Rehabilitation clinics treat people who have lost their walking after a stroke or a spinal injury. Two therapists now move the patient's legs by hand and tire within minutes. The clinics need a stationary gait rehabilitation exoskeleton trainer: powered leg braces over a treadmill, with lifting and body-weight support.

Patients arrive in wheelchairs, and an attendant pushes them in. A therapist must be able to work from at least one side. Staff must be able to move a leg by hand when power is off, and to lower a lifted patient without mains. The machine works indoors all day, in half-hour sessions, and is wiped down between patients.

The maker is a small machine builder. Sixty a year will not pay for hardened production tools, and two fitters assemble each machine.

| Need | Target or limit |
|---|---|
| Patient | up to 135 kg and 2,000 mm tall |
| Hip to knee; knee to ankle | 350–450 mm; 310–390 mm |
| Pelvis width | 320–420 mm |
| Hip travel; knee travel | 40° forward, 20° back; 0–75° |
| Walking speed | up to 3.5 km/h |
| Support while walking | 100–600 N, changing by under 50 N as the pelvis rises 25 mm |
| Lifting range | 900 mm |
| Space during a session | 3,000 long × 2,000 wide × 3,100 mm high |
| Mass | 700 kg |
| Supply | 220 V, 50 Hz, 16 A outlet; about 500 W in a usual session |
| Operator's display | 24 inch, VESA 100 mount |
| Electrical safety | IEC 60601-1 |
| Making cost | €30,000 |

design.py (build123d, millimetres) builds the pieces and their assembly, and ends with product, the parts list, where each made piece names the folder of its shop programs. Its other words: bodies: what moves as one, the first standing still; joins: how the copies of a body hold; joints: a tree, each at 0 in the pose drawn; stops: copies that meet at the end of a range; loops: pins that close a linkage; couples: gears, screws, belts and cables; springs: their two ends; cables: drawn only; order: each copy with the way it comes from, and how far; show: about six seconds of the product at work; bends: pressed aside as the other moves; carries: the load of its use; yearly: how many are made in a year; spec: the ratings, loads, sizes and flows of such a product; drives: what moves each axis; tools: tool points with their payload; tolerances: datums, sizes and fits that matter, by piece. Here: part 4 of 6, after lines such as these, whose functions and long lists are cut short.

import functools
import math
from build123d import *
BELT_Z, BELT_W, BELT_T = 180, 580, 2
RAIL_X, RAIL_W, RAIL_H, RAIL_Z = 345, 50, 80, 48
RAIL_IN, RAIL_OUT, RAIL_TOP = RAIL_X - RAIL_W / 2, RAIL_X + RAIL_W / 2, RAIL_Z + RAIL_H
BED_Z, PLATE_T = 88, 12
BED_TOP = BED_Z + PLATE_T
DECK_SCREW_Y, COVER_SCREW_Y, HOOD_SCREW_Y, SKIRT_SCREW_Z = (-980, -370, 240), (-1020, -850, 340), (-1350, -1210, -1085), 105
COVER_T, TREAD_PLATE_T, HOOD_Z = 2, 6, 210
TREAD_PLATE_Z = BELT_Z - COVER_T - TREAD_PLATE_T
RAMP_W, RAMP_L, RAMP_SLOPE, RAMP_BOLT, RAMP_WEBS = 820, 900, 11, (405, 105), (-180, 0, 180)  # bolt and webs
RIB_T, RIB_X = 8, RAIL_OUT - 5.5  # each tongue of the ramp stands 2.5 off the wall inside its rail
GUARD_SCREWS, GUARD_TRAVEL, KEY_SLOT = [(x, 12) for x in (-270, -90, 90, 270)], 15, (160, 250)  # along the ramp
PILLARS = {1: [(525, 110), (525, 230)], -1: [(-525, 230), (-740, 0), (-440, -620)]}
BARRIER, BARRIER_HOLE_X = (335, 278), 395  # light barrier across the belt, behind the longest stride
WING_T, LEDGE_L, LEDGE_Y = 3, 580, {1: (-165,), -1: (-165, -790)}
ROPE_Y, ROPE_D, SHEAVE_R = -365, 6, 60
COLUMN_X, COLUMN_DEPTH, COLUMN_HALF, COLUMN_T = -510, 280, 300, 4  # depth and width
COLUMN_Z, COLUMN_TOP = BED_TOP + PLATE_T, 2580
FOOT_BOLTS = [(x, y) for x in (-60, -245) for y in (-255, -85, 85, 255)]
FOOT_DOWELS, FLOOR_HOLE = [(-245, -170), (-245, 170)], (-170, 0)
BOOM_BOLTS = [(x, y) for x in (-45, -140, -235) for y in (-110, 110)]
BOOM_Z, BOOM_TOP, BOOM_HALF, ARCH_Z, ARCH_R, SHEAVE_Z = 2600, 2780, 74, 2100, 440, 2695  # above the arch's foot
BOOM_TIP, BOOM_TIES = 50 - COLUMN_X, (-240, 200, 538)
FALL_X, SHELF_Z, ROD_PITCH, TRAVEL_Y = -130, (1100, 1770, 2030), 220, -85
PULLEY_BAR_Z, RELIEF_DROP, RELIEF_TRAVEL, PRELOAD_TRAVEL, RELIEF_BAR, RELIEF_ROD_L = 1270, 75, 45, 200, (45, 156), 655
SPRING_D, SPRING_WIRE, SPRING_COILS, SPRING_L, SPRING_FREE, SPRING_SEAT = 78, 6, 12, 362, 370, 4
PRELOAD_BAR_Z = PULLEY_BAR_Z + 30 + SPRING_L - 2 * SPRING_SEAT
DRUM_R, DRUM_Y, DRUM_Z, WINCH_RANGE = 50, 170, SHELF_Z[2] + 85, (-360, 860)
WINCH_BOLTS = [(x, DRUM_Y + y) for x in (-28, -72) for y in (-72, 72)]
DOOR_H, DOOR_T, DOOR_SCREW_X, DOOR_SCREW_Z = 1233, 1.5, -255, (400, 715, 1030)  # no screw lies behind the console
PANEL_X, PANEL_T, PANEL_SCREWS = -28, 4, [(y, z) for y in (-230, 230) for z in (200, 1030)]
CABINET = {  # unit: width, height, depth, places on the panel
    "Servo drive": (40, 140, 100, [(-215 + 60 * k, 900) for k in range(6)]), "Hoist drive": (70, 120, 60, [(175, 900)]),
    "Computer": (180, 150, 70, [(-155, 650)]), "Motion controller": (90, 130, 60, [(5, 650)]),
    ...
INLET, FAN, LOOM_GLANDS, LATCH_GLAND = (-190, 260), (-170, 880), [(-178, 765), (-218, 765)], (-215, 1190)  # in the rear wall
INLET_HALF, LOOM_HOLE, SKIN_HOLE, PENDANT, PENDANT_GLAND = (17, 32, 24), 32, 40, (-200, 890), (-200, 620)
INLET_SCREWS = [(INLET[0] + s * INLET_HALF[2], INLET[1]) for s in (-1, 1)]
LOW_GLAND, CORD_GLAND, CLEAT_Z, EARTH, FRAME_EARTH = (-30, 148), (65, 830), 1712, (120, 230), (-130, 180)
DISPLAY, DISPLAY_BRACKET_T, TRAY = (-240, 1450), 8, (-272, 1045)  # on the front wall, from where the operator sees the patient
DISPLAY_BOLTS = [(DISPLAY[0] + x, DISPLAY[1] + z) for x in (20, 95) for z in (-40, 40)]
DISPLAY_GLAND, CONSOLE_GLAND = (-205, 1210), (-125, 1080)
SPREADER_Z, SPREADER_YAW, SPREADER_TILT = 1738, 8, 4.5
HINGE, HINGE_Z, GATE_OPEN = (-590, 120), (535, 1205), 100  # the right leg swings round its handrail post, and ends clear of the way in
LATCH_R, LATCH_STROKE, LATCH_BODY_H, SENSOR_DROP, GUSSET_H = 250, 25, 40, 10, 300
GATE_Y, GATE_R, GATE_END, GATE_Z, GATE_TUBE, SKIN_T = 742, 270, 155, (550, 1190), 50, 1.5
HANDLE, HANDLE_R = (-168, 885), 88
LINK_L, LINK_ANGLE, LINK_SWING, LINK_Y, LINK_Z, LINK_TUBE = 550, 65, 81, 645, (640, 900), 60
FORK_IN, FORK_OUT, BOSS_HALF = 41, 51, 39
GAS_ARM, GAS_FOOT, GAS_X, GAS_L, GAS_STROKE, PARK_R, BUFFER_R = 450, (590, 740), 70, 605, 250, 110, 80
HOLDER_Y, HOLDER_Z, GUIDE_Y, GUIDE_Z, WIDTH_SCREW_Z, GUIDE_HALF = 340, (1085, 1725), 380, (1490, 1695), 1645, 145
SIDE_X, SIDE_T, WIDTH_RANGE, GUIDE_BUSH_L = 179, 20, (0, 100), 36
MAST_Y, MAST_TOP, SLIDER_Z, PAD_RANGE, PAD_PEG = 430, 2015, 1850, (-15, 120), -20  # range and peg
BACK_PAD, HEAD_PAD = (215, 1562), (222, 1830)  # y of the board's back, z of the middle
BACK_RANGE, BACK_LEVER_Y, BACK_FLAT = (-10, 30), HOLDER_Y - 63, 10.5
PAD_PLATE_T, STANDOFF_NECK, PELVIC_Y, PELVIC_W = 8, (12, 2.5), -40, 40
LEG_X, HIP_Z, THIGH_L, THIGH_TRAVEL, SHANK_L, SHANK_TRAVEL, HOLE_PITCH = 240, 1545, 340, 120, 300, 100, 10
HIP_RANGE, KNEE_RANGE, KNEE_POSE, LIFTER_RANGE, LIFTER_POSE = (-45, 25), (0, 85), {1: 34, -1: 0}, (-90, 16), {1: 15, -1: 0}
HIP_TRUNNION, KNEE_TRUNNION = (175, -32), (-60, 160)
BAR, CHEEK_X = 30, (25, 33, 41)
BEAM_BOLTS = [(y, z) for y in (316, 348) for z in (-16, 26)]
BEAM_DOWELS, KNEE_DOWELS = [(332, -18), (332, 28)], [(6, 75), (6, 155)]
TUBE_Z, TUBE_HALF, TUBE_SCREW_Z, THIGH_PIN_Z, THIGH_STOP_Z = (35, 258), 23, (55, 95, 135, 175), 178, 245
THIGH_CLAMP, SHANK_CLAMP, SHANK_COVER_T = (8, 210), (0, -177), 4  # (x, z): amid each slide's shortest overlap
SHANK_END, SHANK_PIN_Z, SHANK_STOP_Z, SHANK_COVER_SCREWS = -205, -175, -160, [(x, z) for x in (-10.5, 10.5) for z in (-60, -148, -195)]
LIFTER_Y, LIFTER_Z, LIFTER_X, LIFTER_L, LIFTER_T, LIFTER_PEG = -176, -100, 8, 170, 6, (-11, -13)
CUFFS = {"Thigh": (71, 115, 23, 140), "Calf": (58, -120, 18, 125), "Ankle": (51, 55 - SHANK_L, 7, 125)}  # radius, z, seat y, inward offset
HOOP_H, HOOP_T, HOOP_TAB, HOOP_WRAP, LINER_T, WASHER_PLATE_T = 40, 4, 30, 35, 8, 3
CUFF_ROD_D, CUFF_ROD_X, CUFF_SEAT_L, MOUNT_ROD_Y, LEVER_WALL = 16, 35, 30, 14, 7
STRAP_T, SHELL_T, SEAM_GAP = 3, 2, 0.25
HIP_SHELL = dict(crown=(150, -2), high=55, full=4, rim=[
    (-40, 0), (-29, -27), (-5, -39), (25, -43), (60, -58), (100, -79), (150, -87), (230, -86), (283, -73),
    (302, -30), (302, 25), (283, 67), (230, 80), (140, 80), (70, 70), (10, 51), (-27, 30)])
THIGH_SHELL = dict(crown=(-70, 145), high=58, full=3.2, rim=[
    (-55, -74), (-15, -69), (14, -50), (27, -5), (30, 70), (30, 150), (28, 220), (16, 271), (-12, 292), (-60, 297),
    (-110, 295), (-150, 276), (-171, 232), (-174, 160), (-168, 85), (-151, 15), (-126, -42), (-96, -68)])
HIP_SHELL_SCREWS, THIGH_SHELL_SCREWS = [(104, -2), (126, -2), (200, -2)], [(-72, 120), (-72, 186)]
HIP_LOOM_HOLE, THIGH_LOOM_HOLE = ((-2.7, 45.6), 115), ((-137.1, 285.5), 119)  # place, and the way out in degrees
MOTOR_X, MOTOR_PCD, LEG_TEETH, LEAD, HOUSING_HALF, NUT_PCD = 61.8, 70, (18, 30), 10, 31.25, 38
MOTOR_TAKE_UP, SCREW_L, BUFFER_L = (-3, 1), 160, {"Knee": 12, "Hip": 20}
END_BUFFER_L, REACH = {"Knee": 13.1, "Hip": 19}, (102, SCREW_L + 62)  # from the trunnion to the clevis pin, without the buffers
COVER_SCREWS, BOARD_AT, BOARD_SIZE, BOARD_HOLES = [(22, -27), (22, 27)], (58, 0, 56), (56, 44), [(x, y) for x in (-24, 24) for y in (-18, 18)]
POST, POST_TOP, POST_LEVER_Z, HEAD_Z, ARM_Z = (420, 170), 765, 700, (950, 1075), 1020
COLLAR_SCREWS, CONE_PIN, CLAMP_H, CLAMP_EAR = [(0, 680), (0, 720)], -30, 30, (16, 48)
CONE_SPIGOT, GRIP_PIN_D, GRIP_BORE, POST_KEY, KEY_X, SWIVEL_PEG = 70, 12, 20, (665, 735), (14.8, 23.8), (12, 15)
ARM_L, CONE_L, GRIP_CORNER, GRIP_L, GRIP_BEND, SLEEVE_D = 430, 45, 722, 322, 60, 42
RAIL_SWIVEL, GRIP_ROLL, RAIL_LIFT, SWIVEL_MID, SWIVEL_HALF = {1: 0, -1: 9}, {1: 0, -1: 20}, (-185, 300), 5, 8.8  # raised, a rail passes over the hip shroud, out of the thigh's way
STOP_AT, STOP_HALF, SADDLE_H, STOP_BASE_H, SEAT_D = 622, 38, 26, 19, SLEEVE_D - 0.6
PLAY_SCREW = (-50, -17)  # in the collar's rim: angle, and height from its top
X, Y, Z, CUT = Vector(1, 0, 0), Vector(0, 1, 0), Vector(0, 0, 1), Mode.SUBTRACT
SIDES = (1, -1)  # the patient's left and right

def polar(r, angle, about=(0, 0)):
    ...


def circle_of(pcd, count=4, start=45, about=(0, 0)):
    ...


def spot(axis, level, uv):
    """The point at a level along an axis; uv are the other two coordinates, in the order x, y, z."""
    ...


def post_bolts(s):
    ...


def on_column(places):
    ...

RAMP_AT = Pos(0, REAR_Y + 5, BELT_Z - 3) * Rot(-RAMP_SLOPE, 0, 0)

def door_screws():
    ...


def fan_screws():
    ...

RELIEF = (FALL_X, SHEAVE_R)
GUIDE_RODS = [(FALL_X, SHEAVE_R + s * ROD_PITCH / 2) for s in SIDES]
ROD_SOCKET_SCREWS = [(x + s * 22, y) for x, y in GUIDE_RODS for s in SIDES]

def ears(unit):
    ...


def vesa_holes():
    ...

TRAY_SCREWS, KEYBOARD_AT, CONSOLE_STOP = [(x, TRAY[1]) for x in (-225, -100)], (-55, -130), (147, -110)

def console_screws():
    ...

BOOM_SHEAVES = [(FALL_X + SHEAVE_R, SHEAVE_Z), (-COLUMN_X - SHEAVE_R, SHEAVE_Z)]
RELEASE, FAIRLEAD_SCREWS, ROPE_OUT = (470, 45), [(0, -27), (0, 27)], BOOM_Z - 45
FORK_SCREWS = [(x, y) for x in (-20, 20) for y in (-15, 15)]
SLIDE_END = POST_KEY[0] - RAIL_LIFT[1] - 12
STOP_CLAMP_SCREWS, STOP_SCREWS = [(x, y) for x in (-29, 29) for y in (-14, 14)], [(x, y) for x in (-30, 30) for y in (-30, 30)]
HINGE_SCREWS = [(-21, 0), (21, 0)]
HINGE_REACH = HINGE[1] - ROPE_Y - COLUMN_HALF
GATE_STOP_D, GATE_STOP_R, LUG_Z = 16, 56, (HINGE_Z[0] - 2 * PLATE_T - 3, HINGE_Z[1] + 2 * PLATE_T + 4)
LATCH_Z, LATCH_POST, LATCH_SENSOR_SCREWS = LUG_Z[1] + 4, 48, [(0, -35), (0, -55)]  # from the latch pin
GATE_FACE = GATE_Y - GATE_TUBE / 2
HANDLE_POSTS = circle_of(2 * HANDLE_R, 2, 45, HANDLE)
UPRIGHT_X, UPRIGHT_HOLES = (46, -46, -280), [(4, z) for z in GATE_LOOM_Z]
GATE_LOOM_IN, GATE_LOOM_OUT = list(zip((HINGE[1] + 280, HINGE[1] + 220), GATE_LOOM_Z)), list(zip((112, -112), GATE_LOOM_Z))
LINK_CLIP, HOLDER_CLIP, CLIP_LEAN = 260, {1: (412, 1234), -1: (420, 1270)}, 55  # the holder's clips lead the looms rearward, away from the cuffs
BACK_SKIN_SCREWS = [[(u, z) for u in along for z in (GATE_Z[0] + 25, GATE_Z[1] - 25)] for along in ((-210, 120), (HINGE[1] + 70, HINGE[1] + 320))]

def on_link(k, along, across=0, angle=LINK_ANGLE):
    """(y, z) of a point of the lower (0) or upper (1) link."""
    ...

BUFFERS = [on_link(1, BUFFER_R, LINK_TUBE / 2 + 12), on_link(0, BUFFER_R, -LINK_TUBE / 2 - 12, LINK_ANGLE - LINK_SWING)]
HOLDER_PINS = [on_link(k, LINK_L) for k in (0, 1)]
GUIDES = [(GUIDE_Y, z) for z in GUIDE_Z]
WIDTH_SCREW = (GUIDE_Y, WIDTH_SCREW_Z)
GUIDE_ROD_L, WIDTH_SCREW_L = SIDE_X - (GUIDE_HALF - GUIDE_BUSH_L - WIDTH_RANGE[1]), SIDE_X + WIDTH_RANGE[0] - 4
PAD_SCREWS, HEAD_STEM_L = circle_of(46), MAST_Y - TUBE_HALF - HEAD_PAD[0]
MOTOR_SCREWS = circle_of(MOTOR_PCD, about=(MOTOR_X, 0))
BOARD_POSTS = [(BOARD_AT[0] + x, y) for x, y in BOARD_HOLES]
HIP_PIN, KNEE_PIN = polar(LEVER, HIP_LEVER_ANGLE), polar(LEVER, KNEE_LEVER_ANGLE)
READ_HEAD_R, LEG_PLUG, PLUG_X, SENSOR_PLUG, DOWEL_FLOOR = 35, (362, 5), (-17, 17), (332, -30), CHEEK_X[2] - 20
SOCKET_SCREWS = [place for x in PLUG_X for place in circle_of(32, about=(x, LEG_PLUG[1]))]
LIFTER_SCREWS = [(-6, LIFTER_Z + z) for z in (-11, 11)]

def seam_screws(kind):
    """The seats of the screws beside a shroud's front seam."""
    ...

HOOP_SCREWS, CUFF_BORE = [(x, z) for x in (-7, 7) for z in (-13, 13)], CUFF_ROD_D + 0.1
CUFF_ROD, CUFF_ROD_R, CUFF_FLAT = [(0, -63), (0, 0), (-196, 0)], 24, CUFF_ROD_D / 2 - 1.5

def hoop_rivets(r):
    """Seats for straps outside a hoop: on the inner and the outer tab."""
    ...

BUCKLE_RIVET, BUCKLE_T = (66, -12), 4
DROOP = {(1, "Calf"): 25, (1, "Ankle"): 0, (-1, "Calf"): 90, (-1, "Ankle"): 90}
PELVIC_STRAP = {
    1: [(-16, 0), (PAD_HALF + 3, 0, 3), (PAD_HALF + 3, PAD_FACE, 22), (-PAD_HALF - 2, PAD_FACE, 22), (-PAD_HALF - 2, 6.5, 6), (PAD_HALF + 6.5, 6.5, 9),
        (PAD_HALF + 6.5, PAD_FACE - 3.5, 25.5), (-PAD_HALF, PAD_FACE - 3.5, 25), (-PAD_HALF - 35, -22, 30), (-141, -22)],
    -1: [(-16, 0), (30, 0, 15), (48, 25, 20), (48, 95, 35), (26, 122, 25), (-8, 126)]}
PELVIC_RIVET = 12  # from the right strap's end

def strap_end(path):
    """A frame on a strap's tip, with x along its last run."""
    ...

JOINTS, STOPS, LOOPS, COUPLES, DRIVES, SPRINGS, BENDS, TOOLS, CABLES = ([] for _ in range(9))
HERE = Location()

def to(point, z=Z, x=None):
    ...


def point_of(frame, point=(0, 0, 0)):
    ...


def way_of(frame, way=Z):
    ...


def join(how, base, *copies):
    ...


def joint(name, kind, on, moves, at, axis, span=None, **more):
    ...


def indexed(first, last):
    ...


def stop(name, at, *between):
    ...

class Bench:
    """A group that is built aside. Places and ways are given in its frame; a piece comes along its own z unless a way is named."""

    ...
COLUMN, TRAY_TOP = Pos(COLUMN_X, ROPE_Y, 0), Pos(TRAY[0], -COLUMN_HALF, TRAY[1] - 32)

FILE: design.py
def build_relief(b):
    r = Bench("relief unit", "frame", COLUMN * Pos(*RELIEF))
    low, spring_z, rods = SHELF_Z[0] + 10, PULLEY_BAR_Z + 30 - SPRING_SEAT, [s * ROD_PITCH / 2 for s in SIDES]
    c = Bench("relief carriage", "relief carriage", r.frame * Pos(0, 0, PULLEY_BAR_Z - RELIEF_DROP))
    bar = c.put("Pulley bar", Pos(0, 0, RELIEF_DROP))
    join("press", bar, *c.each("Relief bush", [Pos(0, y, RELIEF_DROP) for y in rods]))
    c.each("Sheave cheek", [Pos(s * 20, 0, 0) for s in SIDES], -Z)
    c.locked("Cap", 6, 40, Z, RELIEF_DROP + 30, FORK_SCREWS)
    w = build_sheave("relief sheave", c.frame, c.body)
    for s in SIDES:
        w.put("Shim ring", to((s * 12, 0, 0), X * s), body=c.body)
    c.take(w, -Z)
    c.pin("Load pin", (0, 0), 27)
    p = Bench("preload bar", "preload bar", r.frame * Pos(0, 0, PRELOAD_BAR_Z))
    top = p.put("Preload bar")
    join("press", top, *p.each("Relief bush", [Pos(0, y, 0) for y in rods]))
    r.each("Relief rod", [Pos(0, y, low) for y in rods])
    r.take(c, Z, 680)
    for y, spring in zip(rods, r.each("Relief spring", [Pos(0, y, spring_z) for y in rods], travel=490)):
        SPRINGS.append({"copy": spring, "from": [c.body, point_of(r.frame, (0, y, spring_z))], "to": [p.body, point_of(p.frame, (0, y, SPRING_SEAT))]})
    r.take(p, Z, 130)
    b.take(r, -X, 220)
    b.locked("Cap", 8, 20, -Z, SHELF_Z[0], GUIDE_RODS)
    b.each("Rod socket", [Pos(x, y, SHELF_Z[1] + 10) for x, y in GUIDE_RODS])
    b.locked("Cap", 6, 16, Z, SHELF_Z[1] + 16, ROD_SOCKET_SCREWS)
    at = Pos(*RELIEF, SHELF_Z[1] + 10)
    motor, screw, nut = b.unit([("Preload motor", at), ("Preload screw", at, "preload screw"), ("Preload nut", to((*RELIEF, PRELOAD_BAR_Z + 30), -Z), p.body)],
                               path=[Z * 610, X * -300])
    b.locked("Cap", 4, 16, Z, PRELOAD_BAR_Z + 38, circle_of(NUT_PCD, about=RELIEF), p.body)
    b.locked("Cap", 5, 16, Z, SHELF_Z[1] + 18, circle_of(MOTOR_PCD, about=RELIEF), travel=150)
    b.put("Travel encoder", Pos(FALL_X, TRAVEL_Y, low), -X, 200)
    b.screws("Button", 4, 8, Z, low + 2, [(FALL_X + x, TRAVEL_Y) for x in (-26, 26)], travel=60)
    joint("relief", "slide", "frame", c.body, point_of(c.frame), Z, (0, RELIEF_TRAVEL))
    for end in (0, 1):
        stop("relief", end * RELIEF_TRAVEL, bar, "Relief stop-1")
        stop("preload", end * PRELOAD_TRAVEL, top, "Preload stop-1")
    joint("preload", "slide", "frame", p.body, point_of(p.frame), -Z, (0, PRELOAD_TRAVEL))
    joint("preload screw", "hinge", "frame", "preload screw", point_of(p.frame), Z)
    COUPLES.append({"follows": "preload screw", "drive": "preload", "ratio": 360 / 4, "between": [screw, nut], "unit": True})
    DRIVES.append({"joint": "preload", "by": [motor, screw], "rated": 1750, "peak": 4000, "speed": 150, "brake": True})  # 2,250 rpm


def build_sheave(name, frame, on):
    w = Bench(name, name, frame)
    w.put("Sheave", to((0, 0, 0), X))
    w.bearings((0, 0), 12, "Sheave distance ring", on, ())
    joint(name, "hinge", on, name, point_of(frame), way_of(frame, X))
    return w


def build_console(line, shell):
    """All of it stands ahead of the column, so that both doors come straight out past it."""
    inside, ahead = COLUMN_T - COLUMN_HALF, -COLUMN_HALF - DISPLAY_BRACKET_T
    join("press", shell, *line.each("Grommet", [to((x, -COLUMN_HALF, z), -Y) for x, z in (DISPLAY_GLAND, CONSOLE_GLAND, PENDANT_GLAND)]))
    t = Bench("keyboard tray", "frame", COLUMN * Pos(TRAY[0], -COLUMN_HALF, TRAY[1]))
    tray_name = t.put("Keyboard tray")
    join("press", tray_name, *t.each("Clinch nut", [to((x, y, -35), -Z) for x, y in console_screws()]))
    line.take(t, -Y)
    line.screws("Cap", 8, 20, -Y, -COLUMN_HALF - 3, TRAY_SCREWS)
    line.each("Lock nut", [to((x, inside, z), Y) for x, z in TRAY_SCREWS], travel=15)
    line.stop_switch("console stop button", TRAY_TOP * Pos(CONSOLE_STOP), 30)
    join("rests", tray_name, line.put("Keyboard", TRAY_TOP * Pos(KEYBOARD_AT)))
    d = Bench("display", "frame", COLUMN)
    d.put("Display", to(spot(Y, ahead, DISPLAY), -Y, X))
    d.put("Display bracket", Pos(0, ahead, 0), Y)
    d.screws("Countersunk", 4, 16, Y, -COLUMN_HALF, vesa_holes())
    line.take(d, -Y, 10)
    line.locked("Button", 6, 10, Y, inside, DISPLAY_BOLTS)
    p = Bench("hoist pendant", "frame", COLUMN * to((PENDANT[0], -COLUMN_HALF, PENDANT[1]), -Y, X))
    pendant, magnet = p.put("Hoist pendant"), p.put("Pendant magnet", way=-Z)
    join("glue", pendant, magnet)
    join("magnet", shell, magnet)
    line.take(p, -Y)


def build_column(line):
    b = Bench("column", "frame", COLUMN)
    shell = b.put("Column shell")
    join("weld", shell, *(b.put(f"{name} shelf", Pos(0, 0, z), -X, 300) for name, z in zip(("Lower", "Upper", "Winch"), SHELF_Z)),
         *b.each("Panel bar", [Pos(PANEL_X + PANEL_T, 0, z) for _, z in PANEL_SCREWS[:2]], -X, 300),
         b.put("Column rib", Pos(0, 0, LUG_Z[1] - 10), -X, 300), b.put("Hinge rib", Pos(0, 0, LUG_Z[0]), -X, 300),
         *b.each("Relief stop", [Pos(0, SHEAVE_R + s * 25 - 5, PULLEY_BAR_Z) for s in SIDES], -X, 300),
         *b.each("Preload stop", [Pos(0, SHEAVE_R + s * 25 - 5, PRELOAD_BAR_Z - PRELOAD_TRAVEL) for s in SIDES], -X, 300),
         b.put("Column foot", Pos(0, 0, BED_TOP), -Z), b.put("Column head", Pos(0, 0, COLUMN_TOP)))
    for k in (1, 2):
        join("weld", f"Relief stop-{k}", "Column rib-1", f"Preload stop-{k}")
    join("weld", "Lower shelf-1", b.put("Rope keeper", to((*RELIEF, SHELF_Z[0] + 10), Z, Y)))
    hinge = Pos(HINGE[0] - COLUMN_X, HINGE[1] - ROPE_Y)
    lug = b.put("Lower hinge lug", hinge * Pos(0, 0, LUG_Z[0]), Y)
    gussets = b.each("Hinge gusset", [hinge * Pos(x, -HINGE_REACH, LUG_Z[0]) for x in (-55, 42)], Y)
    join("weld", shell, lug, *gussets, b.put("Upper hinge lug", hinge * Pos(0, 0, LUG_Z[1] - PLATE_T), Y))
    join("weld", lug, *gussets)
    join("press", shell, *b.each("Grommet", [to((0, *yz), X) for yz in (LOW_GLAND, CORD_GLAND)]))
    b.put("Cord eye", to((0, 15, CLEAT_Z), X, Z))
    b.put("Eye nut", to((-COLUMN_T, 15, CLEAT_Z), -X), travel=12)
    b.screws("Button", 4, 8, Z, COLUMN_Z, [FRAME_EARTH])
    join("press", "Column bed-1", *line.each("Column dowel", [Pos(x, y, BED_Z) for x, y in on_column(FOOT_DOWELS)]))
    line.take(b, Z)
    line.frame = COLUMN
    line.each("Column washer", [Pos(x, y, COLUMN_Z) for x, y in FOOT_BOLTS], travel=10)
    line.screws("Cap", 12, 25, Z, COLUMN_Z + 2.5, FOOT_BOLTS)
    build_relief(line)

    w = Bench("winch", "winch drum", COLUMN)
    axis = to((-88, DRUM_Y, DRUM_Z), -X, Z)
    winch = w.unit([("Winch motor", Pos(0, DRUM_Y, DRUM_Z), "frame"), ("Winch shaft", axis)])
    w.put("Winch drum", axis * Pos(0, 0, 4), travel=90)
    w.put("Drum cap", axis * Pos(0, 0, 80))
    w.locked("Button", 6, 12, -X, -170, [(DRUM_Y, DRUM_Z)])
    line.take(w, -X, 300)
    line.locked("Cap", 8, 20, Z, SHELF_Z[2] + 22, WINCH_BOLTS)
    joint("winch", "hinge", "frame", "winch drum", point_of(COLUMN * axis), -X, WINCH_RANGE)
    DRIVES.append({"joint": "winch", "by": winch, "rated": 100, "peak": 150, "speed": 48, "brake": True})

    e = Bench("electrics", "frame", COLUMN)
    e.put("Electrics panel", Pos(PANEL_X, 0, 0))
    for unit, (*_, places) in CABINET.items():
        e.each(unit, [to((PANEL_X, y, z), -X, Y) for y, z in places])
        e.screws("Button", 4, 8, -X, PANEL_X - 2, ears(unit))
    e.screws("Button", 4, 8, -X, PANEL_X, [EARTH])
    line.take(e, -X, 300)
    line.screws("Button", 6, 12, -X, PANEL_X, PANEL_SCREWS)
    line.put("Mains inlet", to((INLET[0], COLUMN_HALF, INLET[1]), Y, -X))
    line.screws("Button", 4, 8, Y, COLUMN_HALF + 3, INLET_SCREWS)
    line.put("Fan", to((FAN[0], COLUMN_HALF - COLUMN_T, FAN[1]), -Y, X), travel=30)
    line.screws("Cap", 4, 30, -Y, COLUMN_HALF - COLUMN_T - 25, fan_screws())
    join("press", shell, line.put("Grommet", to(spot(Y, COLUMN_HALF, LATCH_GLAND), Y)))
    join("press", shell, *line.each("Loom grommet", [to((x, COLUMN_HALF, z), Y) for x, z in LOOM_GLANDS]))

    m = Bench("boom", "frame", COLUMN)
    foot = m.put("Boom foot", Pos(0, 0, COLUMN_TOP + 10))
    sides = m.each("Boom side", [Pos(0, y, 0) for y in (-BOOM_HALF - 6, BOOM_HALF)], X, 300)
    between = [m.put("Boom soffit", way=X - Z, travel=400), *m.each("Boom tie", [Pos(x, 0, BOOM_TOP - 10) for x in BOOM_TIES])]
    for side in sides:
        join("weld", side, foot, *between)
    for name, (x, z) in zip(("rear sheave", "tip sheave"), BOOM_SHEAVES):
        m.frame = COLUMN * Pos(x, 0, z) * Rot(0, 0, -90)
        w = build_sheave(name, m.frame, "frame")
        for s in SIDES:
            w.put("Sheave spacer", to((s * 12, 0, 0), X * s), body="frame")
        m.take(w, Z, 180)
        m.pin("Sheave pin", (0, 0), BOOM_HALF + 6)
    m.frame = COLUMN
    m.put("Fairlead", to((-COLUMN_X, 0, BOOM_Z - 20), -Z, X))
    m.locked("Button", 6, 12, Z, BOOM_Z - 17, FAIRLEAD_SCREWS, at=Pos(-COLUMN_X, 0))
    m.put("Release switch", to((*RELEASE, BOOM_Z - 20), -Z))
    line.take(m, Z, 520)
    line.locked("Cap", 10, 20, Z, BOOM_Z, BOOM_BOLTS)
    c = Bench("boom lid", "frame", COLUMN)
    join("weld", c.put("Boom lid"), *c.each("Rope keeper", [to((x, 0, BOOM_TOP), -Z, X) for x, _ in BOOM_SHEAVES]))
    line.take(c, Z, 200)
    line.screws("Button", 5, 8, Z, BOOM_TOP + 2, [(x, y) for x in BOOM_TIES for y in (-45, 45)])
    build_console(line, shell)
    for k, name in enumerate(("lower door", "upper door")):
        d = Bench(name, "frame", COLUMN * Pos(0, 0, COLUMN_Z + 1 + k * DOOR_H))
        door = d.put("Column door", Pos(-COLUMN_DEPTH, 0, 0))
        for s in SIDES:
            join("press", door, *d.each("Clinch nut", [to((DOOR_SCREW_X, s * (COLUMN_HALF - COLUMN_T - DOOR_T), z), Y * -s) for z in DOOR_SCREW_Z]))
        line.take(d, -X, 60)
    for s in SIDES:
        line.screws("Button", 4, 10, Y * s, s * COLUMN_HALF, door_screws())
    line.frame = HERE


def build_covers(line):
    r = Bench("ramp", "frame")
    ramp, ribs = r.put("Ramp plate", RAMP_AT), r.each("Ramp rib", [Pos(x, 0, 0) for x in (-RIB_X, RIB_X - RIB_T)], -Z)
    join("weld", ramp, *ribs, *r.each("Ramp web", [Pos(x - 1.5, 0, 0) for x in RAMP_WEBS], -Z))
    join("glue", ramp, r.put("Ramp mat", RAMP_AT))
    r.put("Nip guard", RAMP_AT, -Z)
    r.locked("Button", 6, 10, Z, 0, GUARD_SCREWS, at=RAMP_AT)
    line.take(r, Y)
    for s, side in zip(SIDES, ("Left", "Right")):
        p = Bench(f"{side} post", "frame", Pos(s * POST[0], POST[1], 0))
        join("weld", p.put("Post flange", to((0, 0, BED_TOP), Z, X * s)), p.put("Post tube", Rot(0, 0, -s * SWIVEL_MID)))
        line.take(p, Z)
        line.screws("Cap", 10, 25, Z, BED_TOP + 12, post_bolts(s))
        c = Bench(f"{side} cover", "frame")
        join("weld", c.put(f"{side} side cover"), c.put("Tread plate", Pos(s * (RAIL_X - 14), 0, TREAD_PLATE_Z), -Z),
             *c.each("Wing ledge", [Pos(s * (RAIL_OUT + 5), y, BELT_Z - WING_T) for y in LEDGE_Y[s]], X * s))
        line.take(c, Z, 160)
        line.screws("Button", 5, 16, X * s, s * (RAIL_OUT + 2), [(y, SKIRT_SCREW_Z) for y in COVER_SCREW_Y])
        line.put("Ramp screw", to((s * RIB_X, *RAMP_BOLT), X * s), travel=30)
        line.locked("Button", 6, 65, Z, BELT_Z, [(s * RAIL_X, y) for y in DECK_SCREW_Y])
        line.put("Light barrier", to((s * BARRIER[0], BARRIER[1], BELT_Z), Z, X * s))
        line.screws("Tapping", 4.2, 16, Z, BELT_Z + 4, [(s * BARRIER[0], BARRIER[1] + y) for y in (-22, 22)])
        join("press", line.put(f"{side} wing cover", Pos(0, 0, BELT_Z), travel=600), line.put("Grommet", Pos(s * BARRIER_HOLE_X, BARRIER[1], BELT_Z)))
        line.screws("Button", 6, 12, Z, BELT_Z, PILLARS[s])
    line.put("Motor hood", Pos(0, 0, HOOD_Z), travel=180)
    for s in SIDES:
        line.screws("Button", 5, 16, X * s, s * (RAIL_OUT + 2), [(y, SKIRT_SCREW_Z) for y in HOOD_SCREW_Y])


def build_handrail(line, s, side):
    post, lift, rail = Pos(s * POST[0], POST[1], 0) * Rot(0, 0, -s * SWIVEL_MID), f"{side} rail lift", f"{side} rail"
    t = Bench(f"{side} telescope", lift, post)
    slide, key = t.put("Post slide"), t.put("Post key", way=X, body="frame")
    piston, collar = t.put("Slide piston", Pos(0, 0, SLIDE_END - 15), -Z), t.put("Post collar", Pos(0, 0, POST_TOP), travel=420, body="frame")
    t.put("Piston washer", to((0, 0, SLIDE_END - 15), -Z))
    t.locked("Cap", 8, 30, -Z, SLIDE_END - 17)
    line.take(t, Z, POST_TOP - SLIDE_END + 30)
    line.locked("Button", 8, 25, X, 40, COLLAR_SCREWS, at=post)
    line.locked("Set", 6, 20, X, 40.05, [(0, POST_TOP + PLAY_SCREW[1])], at=post * Rot(0, 0, PLAY_SCREW[0]))  # it takes up the slide's play
    lever = line.put("Clamp lever", post * to((-20, 0, POST_LEVER_Z), -X, -Z), path=[way_of(post, -X) * 25, Y * 100, X * 1300])  # it comes round behind the post
    b = Bench(rail, rail, post * Pos(0, 0, ARM_Z) * Rot(0, 0, s * (SWIVEL_MID - RAIL_SWIVEL[s])))
    head, arm, clamp = b.put("Rail head"), b.put("Rail arm", Rot(0, 0, -90), -Y), b.put("Swivel clamp", Pos(0, 0, HEAD_Z[0] - ARM_Z), -Z)
    join("weld", head, arm, clamp)
    join("press", head, b.put("Head plug", Pos(0, 0, HEAD_Z[1] - ARM_Z)))
    b.put("Rail cone", to((0, -ARM_L, 0), -Y, -Z))
    g = Bench(f"{side} grip", rail, b.frame * Pos(0, -GRIP_CORNER, 0) * Rot(0, -GRIP_ROLL[s], 0))
    stem, grip = to((0, 0, 0), Y, X), Rot(0, 0, GRIP_BEND) * to((0, 0, 0), -Y, X)
    tubes = g.put(f"{side.title()} grip stem", stem), g.put("Grip tube", grip)
    join("weld", *tubes)
    sleeve = g.put("Stem sleeve", stem, travel=350)
    join("glue", tubes[0], sleeve)
    join("glue", tubes[1], g.put("Grip sleeve", grip, travel=350))
    join("press", tubes[1], g.put("Grip plug", grip * Pos(0, 0, GRIP_L)))
    b.take(g, -Y)
    join("press", arm, b.put("Grip pin", Pos(0, -ARM_L - CONE_PIN, -30)))
    b.locked("Set", 8, 12, -Z, -28, [(0, -ARM_L - 11)])
    if s < 0:
        swivel, b.frame = b.frame, b.frame * Pos(0, -STOP_AT, 0)
        join("clamp", sleeve, b.put("Stop saddle"), b.put("Stop clamp cap", way=-Z))
        b.screws("Cap", 5, 25, -Z, -13, STOP_CLAMP_SCREWS)
        b.stop_switch("stop button", Pos(0, 0, SADDLE_H), 35)
        b.frame = swivel
    line.take(b, Z, 130)
    line.frame = b.frame
    pin = line.put("Swivel peg", to((0, 34, SWIVEL_PEG[1]), Y), travel=25, body=rail)
    line.put("Large clamp lever", to((-CLAMP_EAR[0], CLAMP_EAR[1], HEAD_Z[0] + CLAMP_H / 2 - ARM_Z), X, -Z), travel=40, body=rail)
    line.frame = HERE
    span = [SWIVEL_MID + k * SWIVEL_HALF - RAIL_SWIVEL[s] for k in (-1, 1)]
    joint(lift, "slide", "frame", lift, point_of(b.frame), Z, RAIL_LIFT, holds_by=[lever, slide])
    joint(f"{rail} swivel", "hinge", lift, rail, point_of(b.frame), Z * -s, span, holds_by=[clamp, slide])
    stop(lift, RAIL_LIFT[0], clamp, collar)
    stop(lift, RAIL_LIFT[1], slide, key)
    for end in span:
        stop(f"{rail} swivel", end, pin, slide)


def build_gate(line):
    b = Bench("gate", "gate")
    stile = b.put("Gate stile", Pos(*HINGE, HINGE_Z[0]))
    rails = b.each("Gate rail", [Pos(0, 0, z) for z in (GATE_Z[0] + 25, GATE_Z[1] - 25)], Y)
    ends = b.put("Stile foot", Pos(*HINGE, HINGE_Z[0] - PLATE_T), -Z), b.put("Latch sector", Pos(*HINGE, HINGE_Z[1]))
    join("weld", stile, *rails, *ends)
    posts = b.each("Gate upright", [Pos(x, GATE_Y, 0) for x in UPRIGHT_X], Y)
    skin, tip = b.put("Gate front skin", path=[X * 6, (X - Y) * 200]), b.put("Gate end", Pos(GATE_END, GATE_Y, 0), X)
    for post, piece, x in zip(posts, ("Park bracket", "Link bracket"), (FORK_IN, -FORK_OUT)):
        join("weld", post, b.put(piece, Pos(x, 0, 0), -Y))
    for rail in rails:
        join("weld", rail, *posts, tip, skin)
    latch_at = Pos(HINGE[0], HINGE[1] + LATCH_R)
    join("weld", b.put("Latch post", latch_at * Pos(0, LATCH_POST, GATE_Z[1])), rails[1], b.put("Latch plate", latch_at * Pos(0, 0, LATCH_Z)))
    for k, rail in enumerate(rails):
        b.rivet_nuts(rail, Y, GATE_Y + GATE_TUBE / 2, BACK_SKIN_SCREWS[0][k::2])
        b.rivet_nuts(rail, -X, HINGE[0] - GATE_TUBE / 2, BACK_SKIN_SCREWS[1][k::2])
    join("press", ends[0], b.put("Hinge bush", to((*HINGE, HINGE_Z[0] - PLATE_T), -Z)))
    join("press", ends[1], b.put("Hinge bush", Pos(*HINGE, HINGE_Z[1] + PLATE_T)))
    h = Bench("gate handle", "gate")
    halves = [h.put("Handle half", to((HANDLE[0], GATE_FACE - SKIN_T - 43, HANDLE[1]), -Y, X * s), Z * s) for s in SIDES]
    join("weld", *halves)
    for half, (x, z) in zip(halves, HANDLE_POSTS):
        join("weld", half, h.put("Handle post", to((x, GATE_FACE - SKIN_T, z), -Y), Y))
    b.take(h, -Y)
    b.screws("Button", 6, 12, Y, GATE_FACE, HANDLE_POSTS)
    join("press", skin, *b.each("Skin grommet", [to((x, GATE_FACE - SKIN_T, z), -Y) for x, z in GATE_LOOM_OUT], travel=15))
    for post, x in zip(posts, UPRIGHT_X):
        for s in SIDES:
            join("press", post, *b.each("Loom grommet", [to((x + s * GATE_TUBE / 2, GATE_Y + y, z), X * s) for y, z in UPRIGHT_HOLES], travel=15))
    back, out = b.put("Gate back skin", way=Y - X), GATE_TUBE / 2 + SKIN_T
    b.screws("Button", 5, 16, Y, GATE_Y + out, BACK_SKIN_SCREWS[0])
    b.screws("Button", 5, 16, -X, HINGE[0] - out, BACK_SKIN_SCREWS[1])
    join("press", back, *b.each("Skin grommet", [to((HINGE[0] - out, y, z), -X) for y, z in GATE_LOOM_IN]))
    line.take(b, Y, 380)
    for way, z in ((Z, LUG_Z[1]), (-Z, LUG_Z[0])):
        line.put("Hinge pin", to((*HINGE, z), way, X), travel=40)
        line.locked("Cap", 6, 16, way, z + 6 * way.Z, [(HINGE[0] + x, HINGE[1]) for x, _ in HINGE_SCREWS])
    peg, = line.screws("Cap", GATE_STOP_D, 25, Z, LUG_Z[1], [polar(GATE_STOP_R, -50, HINGE)])
    sensor = latch_at * Pos(0, 0, LUG_Z[1] - PLATE_T - SENSOR_DROP)
    line.each("Sensor spacer", [sensor * Pos(x, y) for x, y in LATCH_SENSOR_SCREWS], X)
    line.put("Latch sensor", sensor, X)
    line.locked("Button", 4, 30, Z, LUG_Z[1], LATCH_SENSOR_SCREWS, at=latch_at)
    latch = line.plunger("gate latch", latch_at * Pos(0, 0, LATCH_Z + PLATE_T), "Long latch", LATCH_STROKE, "gate")
    joint("gate", "hinge", "frame", "gate", (*HINGE, HINGE_Z[1]), Z, indexed(0, GATE_OPEN), after={"gate latch": LATCH_STROKE}, holds_by=[latch, "Upper hinge lug-1"])
    for end in indexed(0, GATE_OPEN):
        stop("gate", end, ends[1], peg)


def build_pad(name, body, at):
    b = Bench(name.lower(), body, at)
    board, foam = b.put(f"{name} board"), b.put(f"{name} foam")
    join("glue", board, foam, b.put(f"{name} cover"))
    b.put(f"{name} stem", to((0, 0, 0), -Z, X))
    b.screws("Tapping", 4.2, 16, -Z, -6, PAD_SCREWS)
    return b

def build_pelvis(line):
    links, names = [], ("lower link", "upper link")
    for k, name in enumerate(names):
        b = Bench(name, name, Pos(0, LINK_Y, LINK_Z[k]) * Rot(90 - LINK_ANGLE, 0, 0))
        links.append(b.put("Parallel link"))
        join("weld", links[k], *b.each("Link boss", [to((0, 0, z), X) for z in (0, LINK_L)], travel=80))
        if k:
            join("weld", links[k], b.put("Link cross bar", to((0, 0, GAS_ARM), X), travel=90))
        for z, body in ((0, "gate"), (LINK_L, "pelvis")):
            b.bearings((0, z), BOSS_HALF, "Link spacer", body, (-1,), "Link shim")
        for s in SIDES if k == 0 else ():
            b.rivet_nuts(links[k], X * s, s * LINK_TUBE / 2, [(0, LINK_CLIP)])
            b.clip(to((s * LINK_TUBE / 2, 0, LINK_CLIP), X * s, -Y))
        line.take(b, Z if k else -Y, 200)
        line.pin("Link pin", (LINK_Y, LINK_Z[k]), FORK_OUT, "gate")
    for yz, link, end, way in zip(BUFFERS, links[::-1], (0, LINK_SWING), (Z, -Y)):
        b = Bench(f"buffer at {end}", "gate")
        bar, sleeve = b.put("Buffer bar", to((0, *yz), X)), b.put("Buffer sleeve", to((-35, *yz), X), travel=80)
        join("glue", bar, sleeve)
        line.take(b, way)
        for s in SIDES:
            line.locked("Button", 8, 20, X * s, s * FORK_OUT, [yz], "gate")
        stop("rise", end, link, sleeve)
    park = line.plunger("park pin", to((FORK_OUT, *on_link(1, PARK_R)), X), "Latch", 14, "gate")

    b = Bench("pelvic frame", "pelvis")
    holder = b.put("Pelvic holder")
    tubes = b.each("Guide tube", [to((0, *yz), X, Z) for yz in GUIDES + [WIDTH_SCREW]], travel=200)
    front, cap = b.put("Pelvic plate", Pos(0, HOLDER_Y - 3, 0), -Y), b.put("Holder cap", Pos(0, HOLDER_Y, HOLDER_Z[1]))
    join("weld", holder, *tubes, front, cap)
    join("weld", front, b.put("Pad socket", to((0, HOLDER_Y - 3, BACK_PAD[1]), -Y, -Z)))
    mast = b.put("Pad mast", Pos(0, MAST_Y, 0))
    join("weld", cap, mast)
    for s in SIDES:
        join("weld", holder, *b.each("Shoulder doubler" if s > 0 else "Pin doubler", [to((s * (FORK_IN + 4), *yz), X * s) for yz in HOLDER_PINS]))
        b.rivet_nuts(holder, -X, -FORK_IN - 4, [HOLDER_CLIP[s]])
        b.clip(to((-FORK_IN - 4, *HOLDER_CLIP[s]), -X, (0, *polar(-1, CLIP_LEAN))))
    middle = b.put("Width stop pin", to((0, GUIDE_Y - 20, WIDTH_SCREW_Z), Y))
    join("press", tubes[2], middle)
    for s, side in zip(SIDES, ("left", "right")):
        out, beam, wheel, rods = X * s, f"{side} hip beam", f"{side} handwheel", []
        for tube, yz in zip(tubes, GUIDES):
            g = Bench(f"{side} guide at {yz[1]}", beam)
            rods.append(g.put("Guide rod", to((s * SIDE_X, *yz), out)))
            bush = g.put("Guide bush", to((s * GUIDE_HALF, *yz), out), travel=110, body="pelvis")
            end = g.put("Pin cap", to((s * (SIDE_X - GUIDE_ROD_L), *yz), -out))
            g.locked("Button", 6, 12, -out, s * (SIDE_X - GUIDE_ROD_L - 2), [yz])
            b.take(g, out, 160)
            join("press", tube, bush)
        nut = b.put("Width nut", to((s * GUIDE_HALF, *WIDTH_SCREW), out))
        join("press", tubes[2], nut)
        at = to((s * SIDE_X, *WIDTH_SCREW), out, Z)
        screw = b.put("Width screw", at, travel=160, body=wheel)
        b.put(f"{side.title()} side plate", Pos(s * SIDE_X, 0, 0), out, 110, beam)
        b.locked("Button", 8, 20, out, s * (SIDE_X + SIDE_T), GUIDES, beam)
        b.collar("Width collar", 11.97, at * Pos(0, 0, SIDE_T + 0.1), wheel)
        b.put("Handwheel", at * Pos(0, 0, 78), body=wheel)
        b.locked("Set", 5, 8, Z, WIDTH_SCREW_Z + 13, [(s * (SIDE_X + 85), GUIDE_Y)], wheel)
        lever = b.put("Clamp lever", to((s * (SIDE_X + SIDE_T / 2), GUIDE_Y - 5.985, WIDTH_SCREW_Z), -Y, X - Z * 0.5), body=beam)
        b.put("Lock knob", to((s * (SIDE_X + 7), GUIDE_Y, GUIDE_Z[0] - 10), -Z), body=beam)
        rail_down = {f"{side} rail lift": RAIL_LIFT[0]}  # out of the parked leg's way
        joint(f"{side} hip width", "slide", "pelvis", beam, point_of(at), out, WIDTH_RANGE, after=rail_down)
        joint(wheel, "hinge", beam, wheel, point_of(at), out, [180 * mm for mm in WIDTH_RANGE], holds_by=[lever, screw], after=rail_down)
        COUPLES.append({"follows": f"{side} hip width", "drive": wheel, "ratio": 2 / 360, "between": [nut, screw]})
        stop(f"{side} hip width", WIDTH_RANGE[0], screw, middle)
        stop(f"{side} hip width", WIDTH_RANGE[1], end, bush)
    b.take(build_pad("Back pad", "back pad", to((0, *BACK_PAD), -Y, X)), -Y)
    lever = b.put("Clamp lever", to((0, BACK_LEVER_Y, BACK_PAD[1] - BACK_FLAT), -Z, X), travel=25)
    joint("back pad depth", "slide", "pelvis", "back pad", (0, BACK_LEVER_Y, BACK_PAD[1]), -Y, BACK_RANGE, holds_by=[lever, "Back pad stem-1"])
    for end in BACK_RANGE:
        stop("back pad depth", end, "Back pad stem-1", lever)
    pad = build_pad("Head pad", "head pad", to((0, *HEAD_PAD), -Y, X))
    pad.frame = HERE
    pad.put("Stem stud", to((0, MAST_Y - 15.5, HEAD_PAD[1]), Y))  # with thread lock
    pad.put("Pad slider", Pos(0, MAST_Y, SLIDER_Z), Y)
    b.take(pad, Z, 230)
    pin = b.plunger("pad pin", to((-CHEEK_X[0], MAST_Y, SLIDER_Z + 15), -X), body=pad.body)
    peg, = b.locked("Button", 6, 12, Y, MAST_Y + TUBE_HALF, [(0, SLIDER_Z + PAD_PEG)], pad.body)
    joint("pad height", "slide", "pelvis", pad.body, (0, MAST_Y, SLIDER_Z), Z, indexed(*PAD_RANGE), after={"pad pin": 8}, holds_by=[pin, mast])
    for end in indexed(*PAD_RANGE):
        stop("pad height", end, peg, mast)
    join("press", mast, b.put("Mast plug", Pos(0, MAST_Y, MAST_TOP)))
    line.take(b, -Y)
    for yz in HOLDER_PINS:
        line.pin("Link pin", yz, FORK_OUT, "pelvis")
    # only the pin locks the rise; rail and spreader are moved first to be out of the way
    joint("rise", "hinge", "gate", names[1], (0, LINK_Y, LINK_Z[1]), X, (0, LINK_SWING), holds_by=[park, links[1]],
          after={"park pin": 14, "right rail swivel": -RAIL_SWIVEL[-1], "winch": 600})
    joint("pelvis level", "hinge", names[1], "pelvis", (0, *HOLDER_PINS[1]), X)
    joint(names[0], "hinge", "gate", names[0], (0, LINK_Y, LINK_Z[0]), X)
    LOOPS.append({"between": [names[0], "pelvis"], "at": (0, *HOLDER_PINS[0]), "axis": X})
    for s, side in zip(SIDES, ("left", "right")):
        foot, head, cylinder, rod = Vector(s * GAS_X, *GAS_FOOT), Vector(s * GAS_X, *on_link(1, GAS_ARM)), f"{side} gas cylinder", f"{side} gas rod"
        eyes = [(to((s * FORK_OUT, p.Y, p.Z), X * s), body) for p, body in ((foot, "gate"), (head, names[1]))]
        for at, body in eyes:
            line.put("Eye spacer", at, body=body)
        line.unit([("Gas strut cylinder", to(head, foot - head, X), cylinder), ("Gas strut rod", to(foot, head - foot, X), rod)], X * s)
        for at, body in eyes:
            line.put("Shoulder screw", at, travel=40, body=body)
        joint(rod, "hinge", "gate", rod, foot, X)
        joint(cylinder, "slide", rod, cylinder, head, (foot - head).normalized(), [(foot - head).length - GAS_L + mm for mm in (0, GAS_STROKE)])
        LOOPS.append({"between": [cylinder, names[1]], "at": head, "axis": X})


ACTUATORS = {}


def build_actuator(name, link, trunnion, pin, motor_side, on, moves, back=0):
    """Builds one actuator and pins it between the cheeks of a link and the lever of the next."""
    pivot = point_of(link.frame, (0, *trunnion))
    along, reach = (pivot - pin).normalized(), (pivot - pin).length
    case, nut, rod, rotor = (f"{name} {part}" for part in ("actuator", "nut", "rod", "rotor"))
    b = Bench(case, case, to(pivot, along, motor_side - along * motor_side.dot(along)))
    ACTUATORS[name] = b.frame, reach
    housing, rings = b.put("Drive housing"), []
    for s in SIDES:
        join("press", housing, b.put("Trunnion bush", to((0, s * HOUSING_HALF, 0), Y * s)))
        seat = to((0, 0, s * 13), Z * s)
        rings.append(b.unit([("Nut bearing outer", seat), ("Nut bearing inner", seat, nut)])[1])
    join("press", b.put("Nut sleeve", way=-Z, travel=80, body=nut), *rings)
    b.put("Pulley key", Pos(12, 0, 0), X, 10, nut)
    p = Bench(f"{name} pulley with its belt", nut, b.frame)
    large, belt = p.put("Nut pulley"), p.put("Servo belt", way=-Z, body=case)
    b.take(p, Z, 60)
    b.put("Bearing nut", Pos(0, 0, 41), body=nut)
    screw = b.unit([("Ball nut", Pos(0, 0, -29), nut), ("Ball screw", Pos(0, 0, 65 - reach), rod)], -Z, 150)
    b.locked("Cap", 4, 14, -Z, -37, circle_of(NUT_PCD), nut)
    kind, end = name.split()[1].title(), 65 + SCREW_L - reach
    join("glue", b.put(f"{kind} buffer", Pos(0, 0, end - BUFFER_L[kind]), body=rod), b.put("Stop disc", Pos(0, 0, end), body=rod))
    b.locked("Button", 5, 12, Z, end + 3, body=rod)
    # load cell, clevis and trunnion pins take thread lock: the screw's torque and the swing pass through their threads
    buffer = b.put({"Knee": "End buffer", "Hip": "Hip end buffer"}[kind], Pos(0, 0, 65 - reach), -Z, body=rod)
    join("glue", b.put("Load cell", Pos(0, 0, 40 - reach), -Z, body=rod), buffer)
    b.put("Clevis", Pos(0, 0, -reach), -Z, body=rod)
    m = Bench(f"{name} motor", rotor, b.frame * Pos(MOTOR_X, 0, 12))
    motor = m.unit([("Servo stator", HERE, case), ("Servo rotor", HERE)])
    small = m.put("Servo pulley")
    m.locked("Set", 4, 6, Y, 13, [(0, 7)])
    b.take(m, -Z, 45)  # its pulley enters the slack belt; the motor is drawn back and screwed fast
    b.locked("Cap", 4, 16, Z, 20, MOTOR_SCREWS)
    b.put("Belt cover", travel=110)
    b.screws("Cap", 3, 40, Z, 52, COVER_SCREWS)
    b.put("Amplifier board", Pos(BOARD_AT))
    b.screws("Tapping", 2.9, 9.5, Z, BOARD_AT[2] + 1.6, BOARD_POSTS)
    link.take(b, motor_side, 150, **({"path": [along * back, motor_side * 150]} if back else {}))
    for s in SIDES:
        link.put("Trunnion pin", to((s * CHEEK_X[2], *trunnion), X * s), travel=25, body=on)
    eye = point_of(link.frame.inverse(), pin)
    join("snap", link.put("Clevis pin", to(eye + X * 10, X), travel=35, body=rod), link.put("Pin clip", to(eye - X * 10.1, -X, Y + Z), -Y - Z, 14, rod))
    joint(case, "hinge", on, case, pivot, X)
    joint(rod, "slide", case, rod, pivot, -along, (round(REACH[0] + END_BUFFER_L[kind]) - reach, REACH[1] - BUFFER_L[kind] - reach))
    joint(nut, "hinge", case, nut, pivot, along)
    joint(rotor, "hinge", case, rotor, point_of(m.frame), along)
    LOOPS.append({"between": [rod, moves], "at": pin, "axis": X})
    COUPLES.append({"follows": nut, "drive": rod, "ratio": 360 / LEAD, "between": screw, "unit": True})
    COUPLES.append({"follows": rotor, "drive": nut, "between": [small, large], "belt": belt})
    return motor


def build_joint_head(piece, body, frame, pin, pin_body):
    b = Bench(body, body, frame)
    link, boss = b.put(piece), b.put("Joint boss", to((0, 0, 0), X))
    join("press", link, boss, b.put("Lever bush", to((-5, *pin), X)))
    join("glue", boss, b.put("Encoder ring", to((-17, 0, 0), -X)))
    b.bearings((0, 0), CHEEK_X[0] - 1, "Joint spacer", pin_body)
    return b, link


def build_cheeks(link, kind, read_head, body):
    c = Bench(f"{body} encoder cheek", body, link.frame)
    first = c.put(f"Right {kind} cheek")
    c.put("Encoder head", to((-CHEEK_X[0], read_head, 0), -X, Y), X)
    c.locked("Cap", 3, 12, -X, -CHEEK_X[1], [(read_head, -8), (read_head, 8)])
    link.take(c, -X)
    return link.put(f"Left {kind} cheek", way=X, body=body), first


def laid(seat, travel):
    """The place of a strap that lies on a seat and runs off that way."""
    return to(seat.origin, travel.cross(seat.z_dir), travel)


def build_cuff(link, size, s, side, body):
    r, z, seat, inward = CUFFS[size]
    keep, link.frame = link.frame, link.frame * Pos(0, 0, z) * Rot(0, 90 - 90 * s, 0)
    link.put("Cuff clamp", Pos(0, seat, 0), Y, 30, body)
    link.locked("Cap", 5, 25, Y, seat + 18, [(0, -10), (0, 10)], body)
    b, rod_y = Bench(f"{side} {size.lower()} cuff", body, link.frame * Pos(-inward, 0, 0)), r + HOOP_T + MOUNT_ROD_Y
    b.put("Hoop mount", Pos(0, r + HOOP_T, 0))
    hoop_name = b.put(f"{size} hoop", way=-Y)
    b.put("Hoop washer plate", Pos(0, r - WASHER_PLATE_T, 0), -Y)
    b.locked("Countersunk", 4, 16, -Y, r - WASHER_PLATE_T, HOOP_SCREWS)
    b.put("Cuff rod", Pos(inward + CUFF_ROD_X, rod_y, 0), X)
    b.put("Small clamp lever", to((0, rod_y + CUFF_FLAT, 0), Y, -X), travel=15)
    down, (inner, tab) = Z * -s, hoop_rivets(r)
    if size == "Thigh":  # the band locks in the buckle on the outer tab, and its tail comes back to the one on its root
        at = laid(tab, tab.x_dir)
        b.rivet(at, hoop_name, b.put("Band buckle", at, tab.z_dir, 10))
        at = laid(inner, -Y if s > 0 else -down)
        b.put(f"{side.title()} thigh band", at, -down, 260)
        at *= Pos(0, STRAP_T, 0) * Rot(0, 180, 0)
        b.rivet(at, hoop_name, b.put("Band buckle", at, inner.z_dir, 10), piece="Band rivet")
    else:
        at = laid(inner, down - Y * math.tan(math.radians(KNEE_POSE[s])))
        b.riveted("Buckle strap", hoop_name, at)
        at *= Pos(*BUCKLE_RIVET) * Pos(0, STRAP_T, 0)
        b.rivet(at, b.put("Strap buckle", at, inner.z_dir), b.put("Strap washer", at * to((0, -STRAP_T, 0), -Y), travel=10))
        ahead, drop = polar(1, DROOP[s, size])
        webbing = b.riveted(f"{side.title()} {size.lower()} strap", hoop_name, laid(tab, tab.x_dir * ahead + down * drop))
        if size == "Ankle":
            BENDS.extend([webbing, floor] for floor in ("Running belt-1", "Slide sheet-1", "Deck-1"))
    join("glue", hoop_name, b.put(f"{size} liner", way=-Y, travel=130))
    link.take(b, Y)
    link.put("Small clamp lever", to((CUFF_ROD_X + CUFF_FLAT, seat + CUFF_SEAT_L / 2, 0), X, down), travel=15, body=body)
    link.frame = keep


def build_shroud(link, kind, screws, loom_hole, body):
    for s, half in zip(SIDES[::-1], ("Right", "Left")):
        b = Bench(f"{body} {half.lower()} shell", body, link.frame * Location(Plane.YZ))
        cover = b.put(f"{half} {kind.lower()} shell")
        join("glue", cover, *b.each(f"{kind} shell spacer", [to((*yz, s * CHEEK_X[2]), Z * s) for yz in screws], Z * -s))
        if s < 0:
            join("clamp", cover, b.put("Conduit entry", to(loom_hole[0], (*polar(1, loom_hole[1]), 0)), Z))  # squeezed between the two halves
            join("glue", cover, b.put("Seam strip" if kind == "Thigh" else "Nose strip", way=Z + X))
        link.take(b, X * s)
    for seat in seam_screws(kind):
        link.screws("Tapping", 2.9, 9.5 if kind == "Thigh" else 6.5, Z, 0.2, body=body, at=Location(Plane.YZ) * seat)


def build_hip_pad(link, s, side, beam):
    level, z = HIP_SHELL["high"] - SHELL_T + STANDOFF_NECK[1], HIP_SHELL_SCREWS[0][1]
    p = Bench(f"{side} hip pad", beam, link.frame * to((-s * level, 0, z), X * -s, Y))
    base = p.put("Hip pad plate")
    join("glue", base, *(p.put(f"Hip pad {layer}", Pos(0, 0, PAD_PLATE_T)) for layer in ("foam", "cover")))
    p.frame, end = link.frame * laid(Plane((-s * level, PELVIC_Y, z), z_dir=X * s), Z), strap_end(PELVIC_STRAP[s])
    webbing = p.put(f"{side.title()} pelvic strap", way=Y, **({"in_place": "wound"} if s > 0 else {}))
    join("clamp", webbing, p.put("Hoop washer plate", Pos(0, STRAP_T + WASHER_PLATE_T, 0) * Rot(0, 0, 180), Z * -s))
    p.locked("Countersunk", 4, 12, Y, STRAP_T + WASHER_PLATE_T, HOOP_SCREWS)
    if s > 0:
        join("sew", webbing, p.put("Strap tip", end, way_of(end, X), 20))
    else:
        at = end * Pos(-PELVIC_RIVET, STRAP_T, 0)
        p.rivet(at, p.put("Strap buckle", at, way_of(at, Y)), p.put("Strap washer", at * to((0, -STRAP_T, 0), -Y), travel=10))
    link.take(p, Z, 140)
    link.locked("Button", 6, 30, X * -s, -s * (level + PAD_PLATE_T), HIP_SHELL_SCREWS, beam)
    link.each("Shell washer", [to((s * level, *yz), X * s) for yz in HIP_SHELL_SCREWS], travel=10, body=beam)
    link.screws("Button", 6, 25, X * s, s * (level + 3), HIP_SHELL_SCREWS, beam)


def build_lifter(link, s, name, shank):
    f = Bench(name, shank, link.frame * Pos(0, 0, LIFTER_Z))
    hand = Rot(0, 90 - 90 * s, 0)
    join("weld", f.put("Lifter bracket", hand * Pos(-BAR / 2 - LIFTER_T, 0, 0)), f.put("Lifter tab", hand * Pos(0, LIFTER_Y, 0), X * s))
    pivot = Pos(s * LIFTER_X, LIFTER_Y, 0)
    washer = f.put("Wave washer", pivot * to((0, 0, 0), -Y))
    arm = f.put("Lifter bar", pivot * Rot(0, s * LIFTER_POSE[s], 0) * to((0, -3.6, 0), Y * -s, X * s), -Y, body=name)
    f.screws("Button", 8, 25, -Y, -6.6, at=pivot)
    peg, = f.locked("Set", 6, 12, Y, LIFTER_T, [(s * LIFTER_PEG[0], LIFTER_PEG[1])], at=pivot)
    f.put("Lock nut", pivot * to((0, LIFTER_T, 0), Y))
    link.take(f, X * -s)
    link.locked("Button", 5, 12, X * -s, -s * (BAR / 2 + LIFTER_T), LIFTER_SCREWS, shank)
    span = [end - LIFTER_POSE[s] for end in LIFTER_RANGE]
    joint(name, "hinge", shank, name, point_of(f.frame * pivot), way_of(link.frame, Y * s), span, holds_by=[washer, arm])
    for end in span:
        stop(name, end, arm, peg)


def build_leg(line, s, side):
    beam, thigh, lower, shank, slide = (f"{side} {part}" for part in ("hip beam", "thigh", "lower thigh", "shank", "lower shank"))
    hip = Pos(s * LEG_X, 0, HIP_Z)
    knee = hip * Pos(0, 0, -THIGH_L)
    bent = knee * Rot(KNEE_POSE[s], 0, 0)

    k, _ = build_joint_head("Shank", shank, bent, KNEE_PIN, lower)
    bar = k.put("Shank slide", way=-Y, body=slide)
    front = -15.3 - SHANK_COVER_T
    k.put("Shank cover", Pos(0, front, 0), -Y)
    k.locked("Button", 4, 12, -Y, front, SHANK_COVER_SCREWS)
    peg, = k.locked("Button", 6, 8, -Y, front, [(0, SHANK_STOP_Z)])
    pin = k.plunger(f"{shank} pin", to((s * BAR / 2, -2, SHANK_PIN_Z), X * s))
    joint(f"{shank} length", "slide", shank, slide, point_of(bent), way_of(bent, -Z), indexed(0, SHANK_TRAVEL), after={f"{shank} pin": 8}, holds_by=[pin, bar])
    for end in indexed(0, SHANK_TRAVEL):
        stop(f"{shank} length", end, bar, peg)

    b = Bench(f"{side} leg", lower, knee)
    tube = b.put("Thigh tube")
    for way in SIDES:
        join("press", tube, *b.each("Knee dowel", [to((way * (CHEEK_X[1] - 16), *yz), X * way) for yz in KNEE_DOWELS], travel=20))
    t, bar = build_joint_head("Thigh bar", thigh, hip, HIP_PIN, beam)
    b.take(t, Z, 250)
    peg, = b.locked("Button", 6, 12, -Y, -TUBE_HALF, [(0, THIGH_STOP_Z)])
    pin = b.plunger(f"{thigh} pin", to((0, TUBE_HALF, THIGH_PIN_Z), Y))
    b.put("Slide clamp lever", to(spot(Y, BAR / 2, THIGH_CLAMP), Y, X * 0.6 - Z), travel=20)
    joint(f"{thigh} length", "slide", thigh, lower, point_of(knee), -Z, indexed(0, THIGH_TRAVEL), after={f"{thigh} pin": 8}, holds_by=[pin, bar])
    for end in indexed(0, THIGH_TRAVEL):
        stop(f"{thigh} length", end, peg, bar)
    build_cheeks(b, "knee", -READ_HEAD_R, lower)
    b.take(k, -Z, 130)
    b.pin("Joint pin", (0, 0), CHEEK_X[1])
    for way in SIDES:
        b.locked("Button", 6, 16, X * way, way * CHEEK_X[1], [(6, z) for z in TUBE_SCREW_Z])
    motor = build_actuator(f"{side} knee", b, KNEE_TRUNNION, point_of(bent, (0, *KNEE_PIN)), -Y, lower, shank)
    joint(f"{side} knee", "hinge", lower, shank, point_of(knee), X, [end - KNEE_POSE[s] for end in KNEE_RANGE])
    DRIVES.append({"joint": f"{side} knee", "by": motor, "rated": 30, "peak": 120, "speed": 370, "brake": False})

    b.frame = hip
    cheeks = build_cheeks(b, "hip", READ_HEAD_R, beam)
    b.pin("Joint pin", (0, 0), CHEEK_X[1], beam)
    motor = build_actuator(f"{side} hip", b, HIP_TRUNNION, point_of(hip, (0, *HIP_PIN)), Z, beam, thigh, 45)
    block, sockets, under = b.put("Beam block", way=Y, travel=80, body=beam), [to((x, *LEG_PLUG), Y, X) for x in PLUG_X], to((0, *SENSOR_PLUG), -Z)
    for way, cheek in zip(SIDES, cheeks):
        dowels = b.each("Hip dowel" if way == s else "Long hip dowel", [to((way * DOWEL_FLOOR, *yz), X * way) for yz in BEAM_DOWELS], travel=25, body=beam)
        for seat in (block, cheek):
            join("press", seat, *dowels)
    b.each("Leg socket", sockets, body=beam)
    b.locked("Cap", 3, 10, Y, LEG_PLUG[0] + 3, SOCKET_SCREWS, beam)
    b.put("Sensor socket", under, body=beam)
    joint(f"{side} hip", "hinge", beam, thigh, point_of(hip), X, HIP_RANGE)
    DRIVES.append({"joint": f"{side} hip", "by": motor, "rated": 50, "peak": 150, "speed": 160, "brake": False})
    b.frame = knee
    build_shroud(b, "Thigh", THIGH_SHELL_SCREWS, THIGH_LOOM_HOLE, lower)
    for way in SIDES:
        b.screws("Button", 4, 25, X * way, way * (THIGH_SHELL["high"] + 0.05), THIGH_SHELL_SCREWS)
    b.frame = hip
    build_shroud(b, "Hip", HIP_SHELL_SCREWS, HIP_LOOM_HOLE, beam)
    build_hip_pad(b, s, side, beam)

    b.frame = knee
    build_cuff(b, "Thigh", s, side, lower)
    b.frame = bent
    build_lifter(b, s, f"{side} foot lifter", shank)
    build_cuff(b, "Calf", s, side, shank)
    build_cuff(b, "Ankle", s, side, slide)
    b.put("Slide clamp lever", to(spot(Y, 7, SHANK_CLAMP), Y, X * s - Z * 0.4), travel=20, body=shank)
    line.take(b, X * s, path=[X * (12 * s), Y * -500])
    line.locked("Cap", 8, 100, X * s, s * (LEG_X + CHEEK_X[2]), [(y, HIP_Z + z) for y, z in BEAM_BOLTS], beam)
    line.each("Leg plug", [hip * at for at in sockets], body=beam)
    line.put("Sensor plug", hip * under, body=beam)
    # the share of a 135 kg patient's shank and foot; harness and foot slings are hooked on for a session only, and are left off
    TOOLS.append({"on": f"Ankle hoop-{SIDES.index(s) + 1}", "at": point_of(bent, (-s * CUFFS["Ankle"][3], CUFFS["Ankle"][0], CUFFS["Ankle"][1])), "payload_kg": 8})


SPREADER = Pos(0, ROPE_Y, SPREADER_Z) * Rot(0, 0, SPREADER_YAW) * Rot(0, SPREADER_TILT, 0)
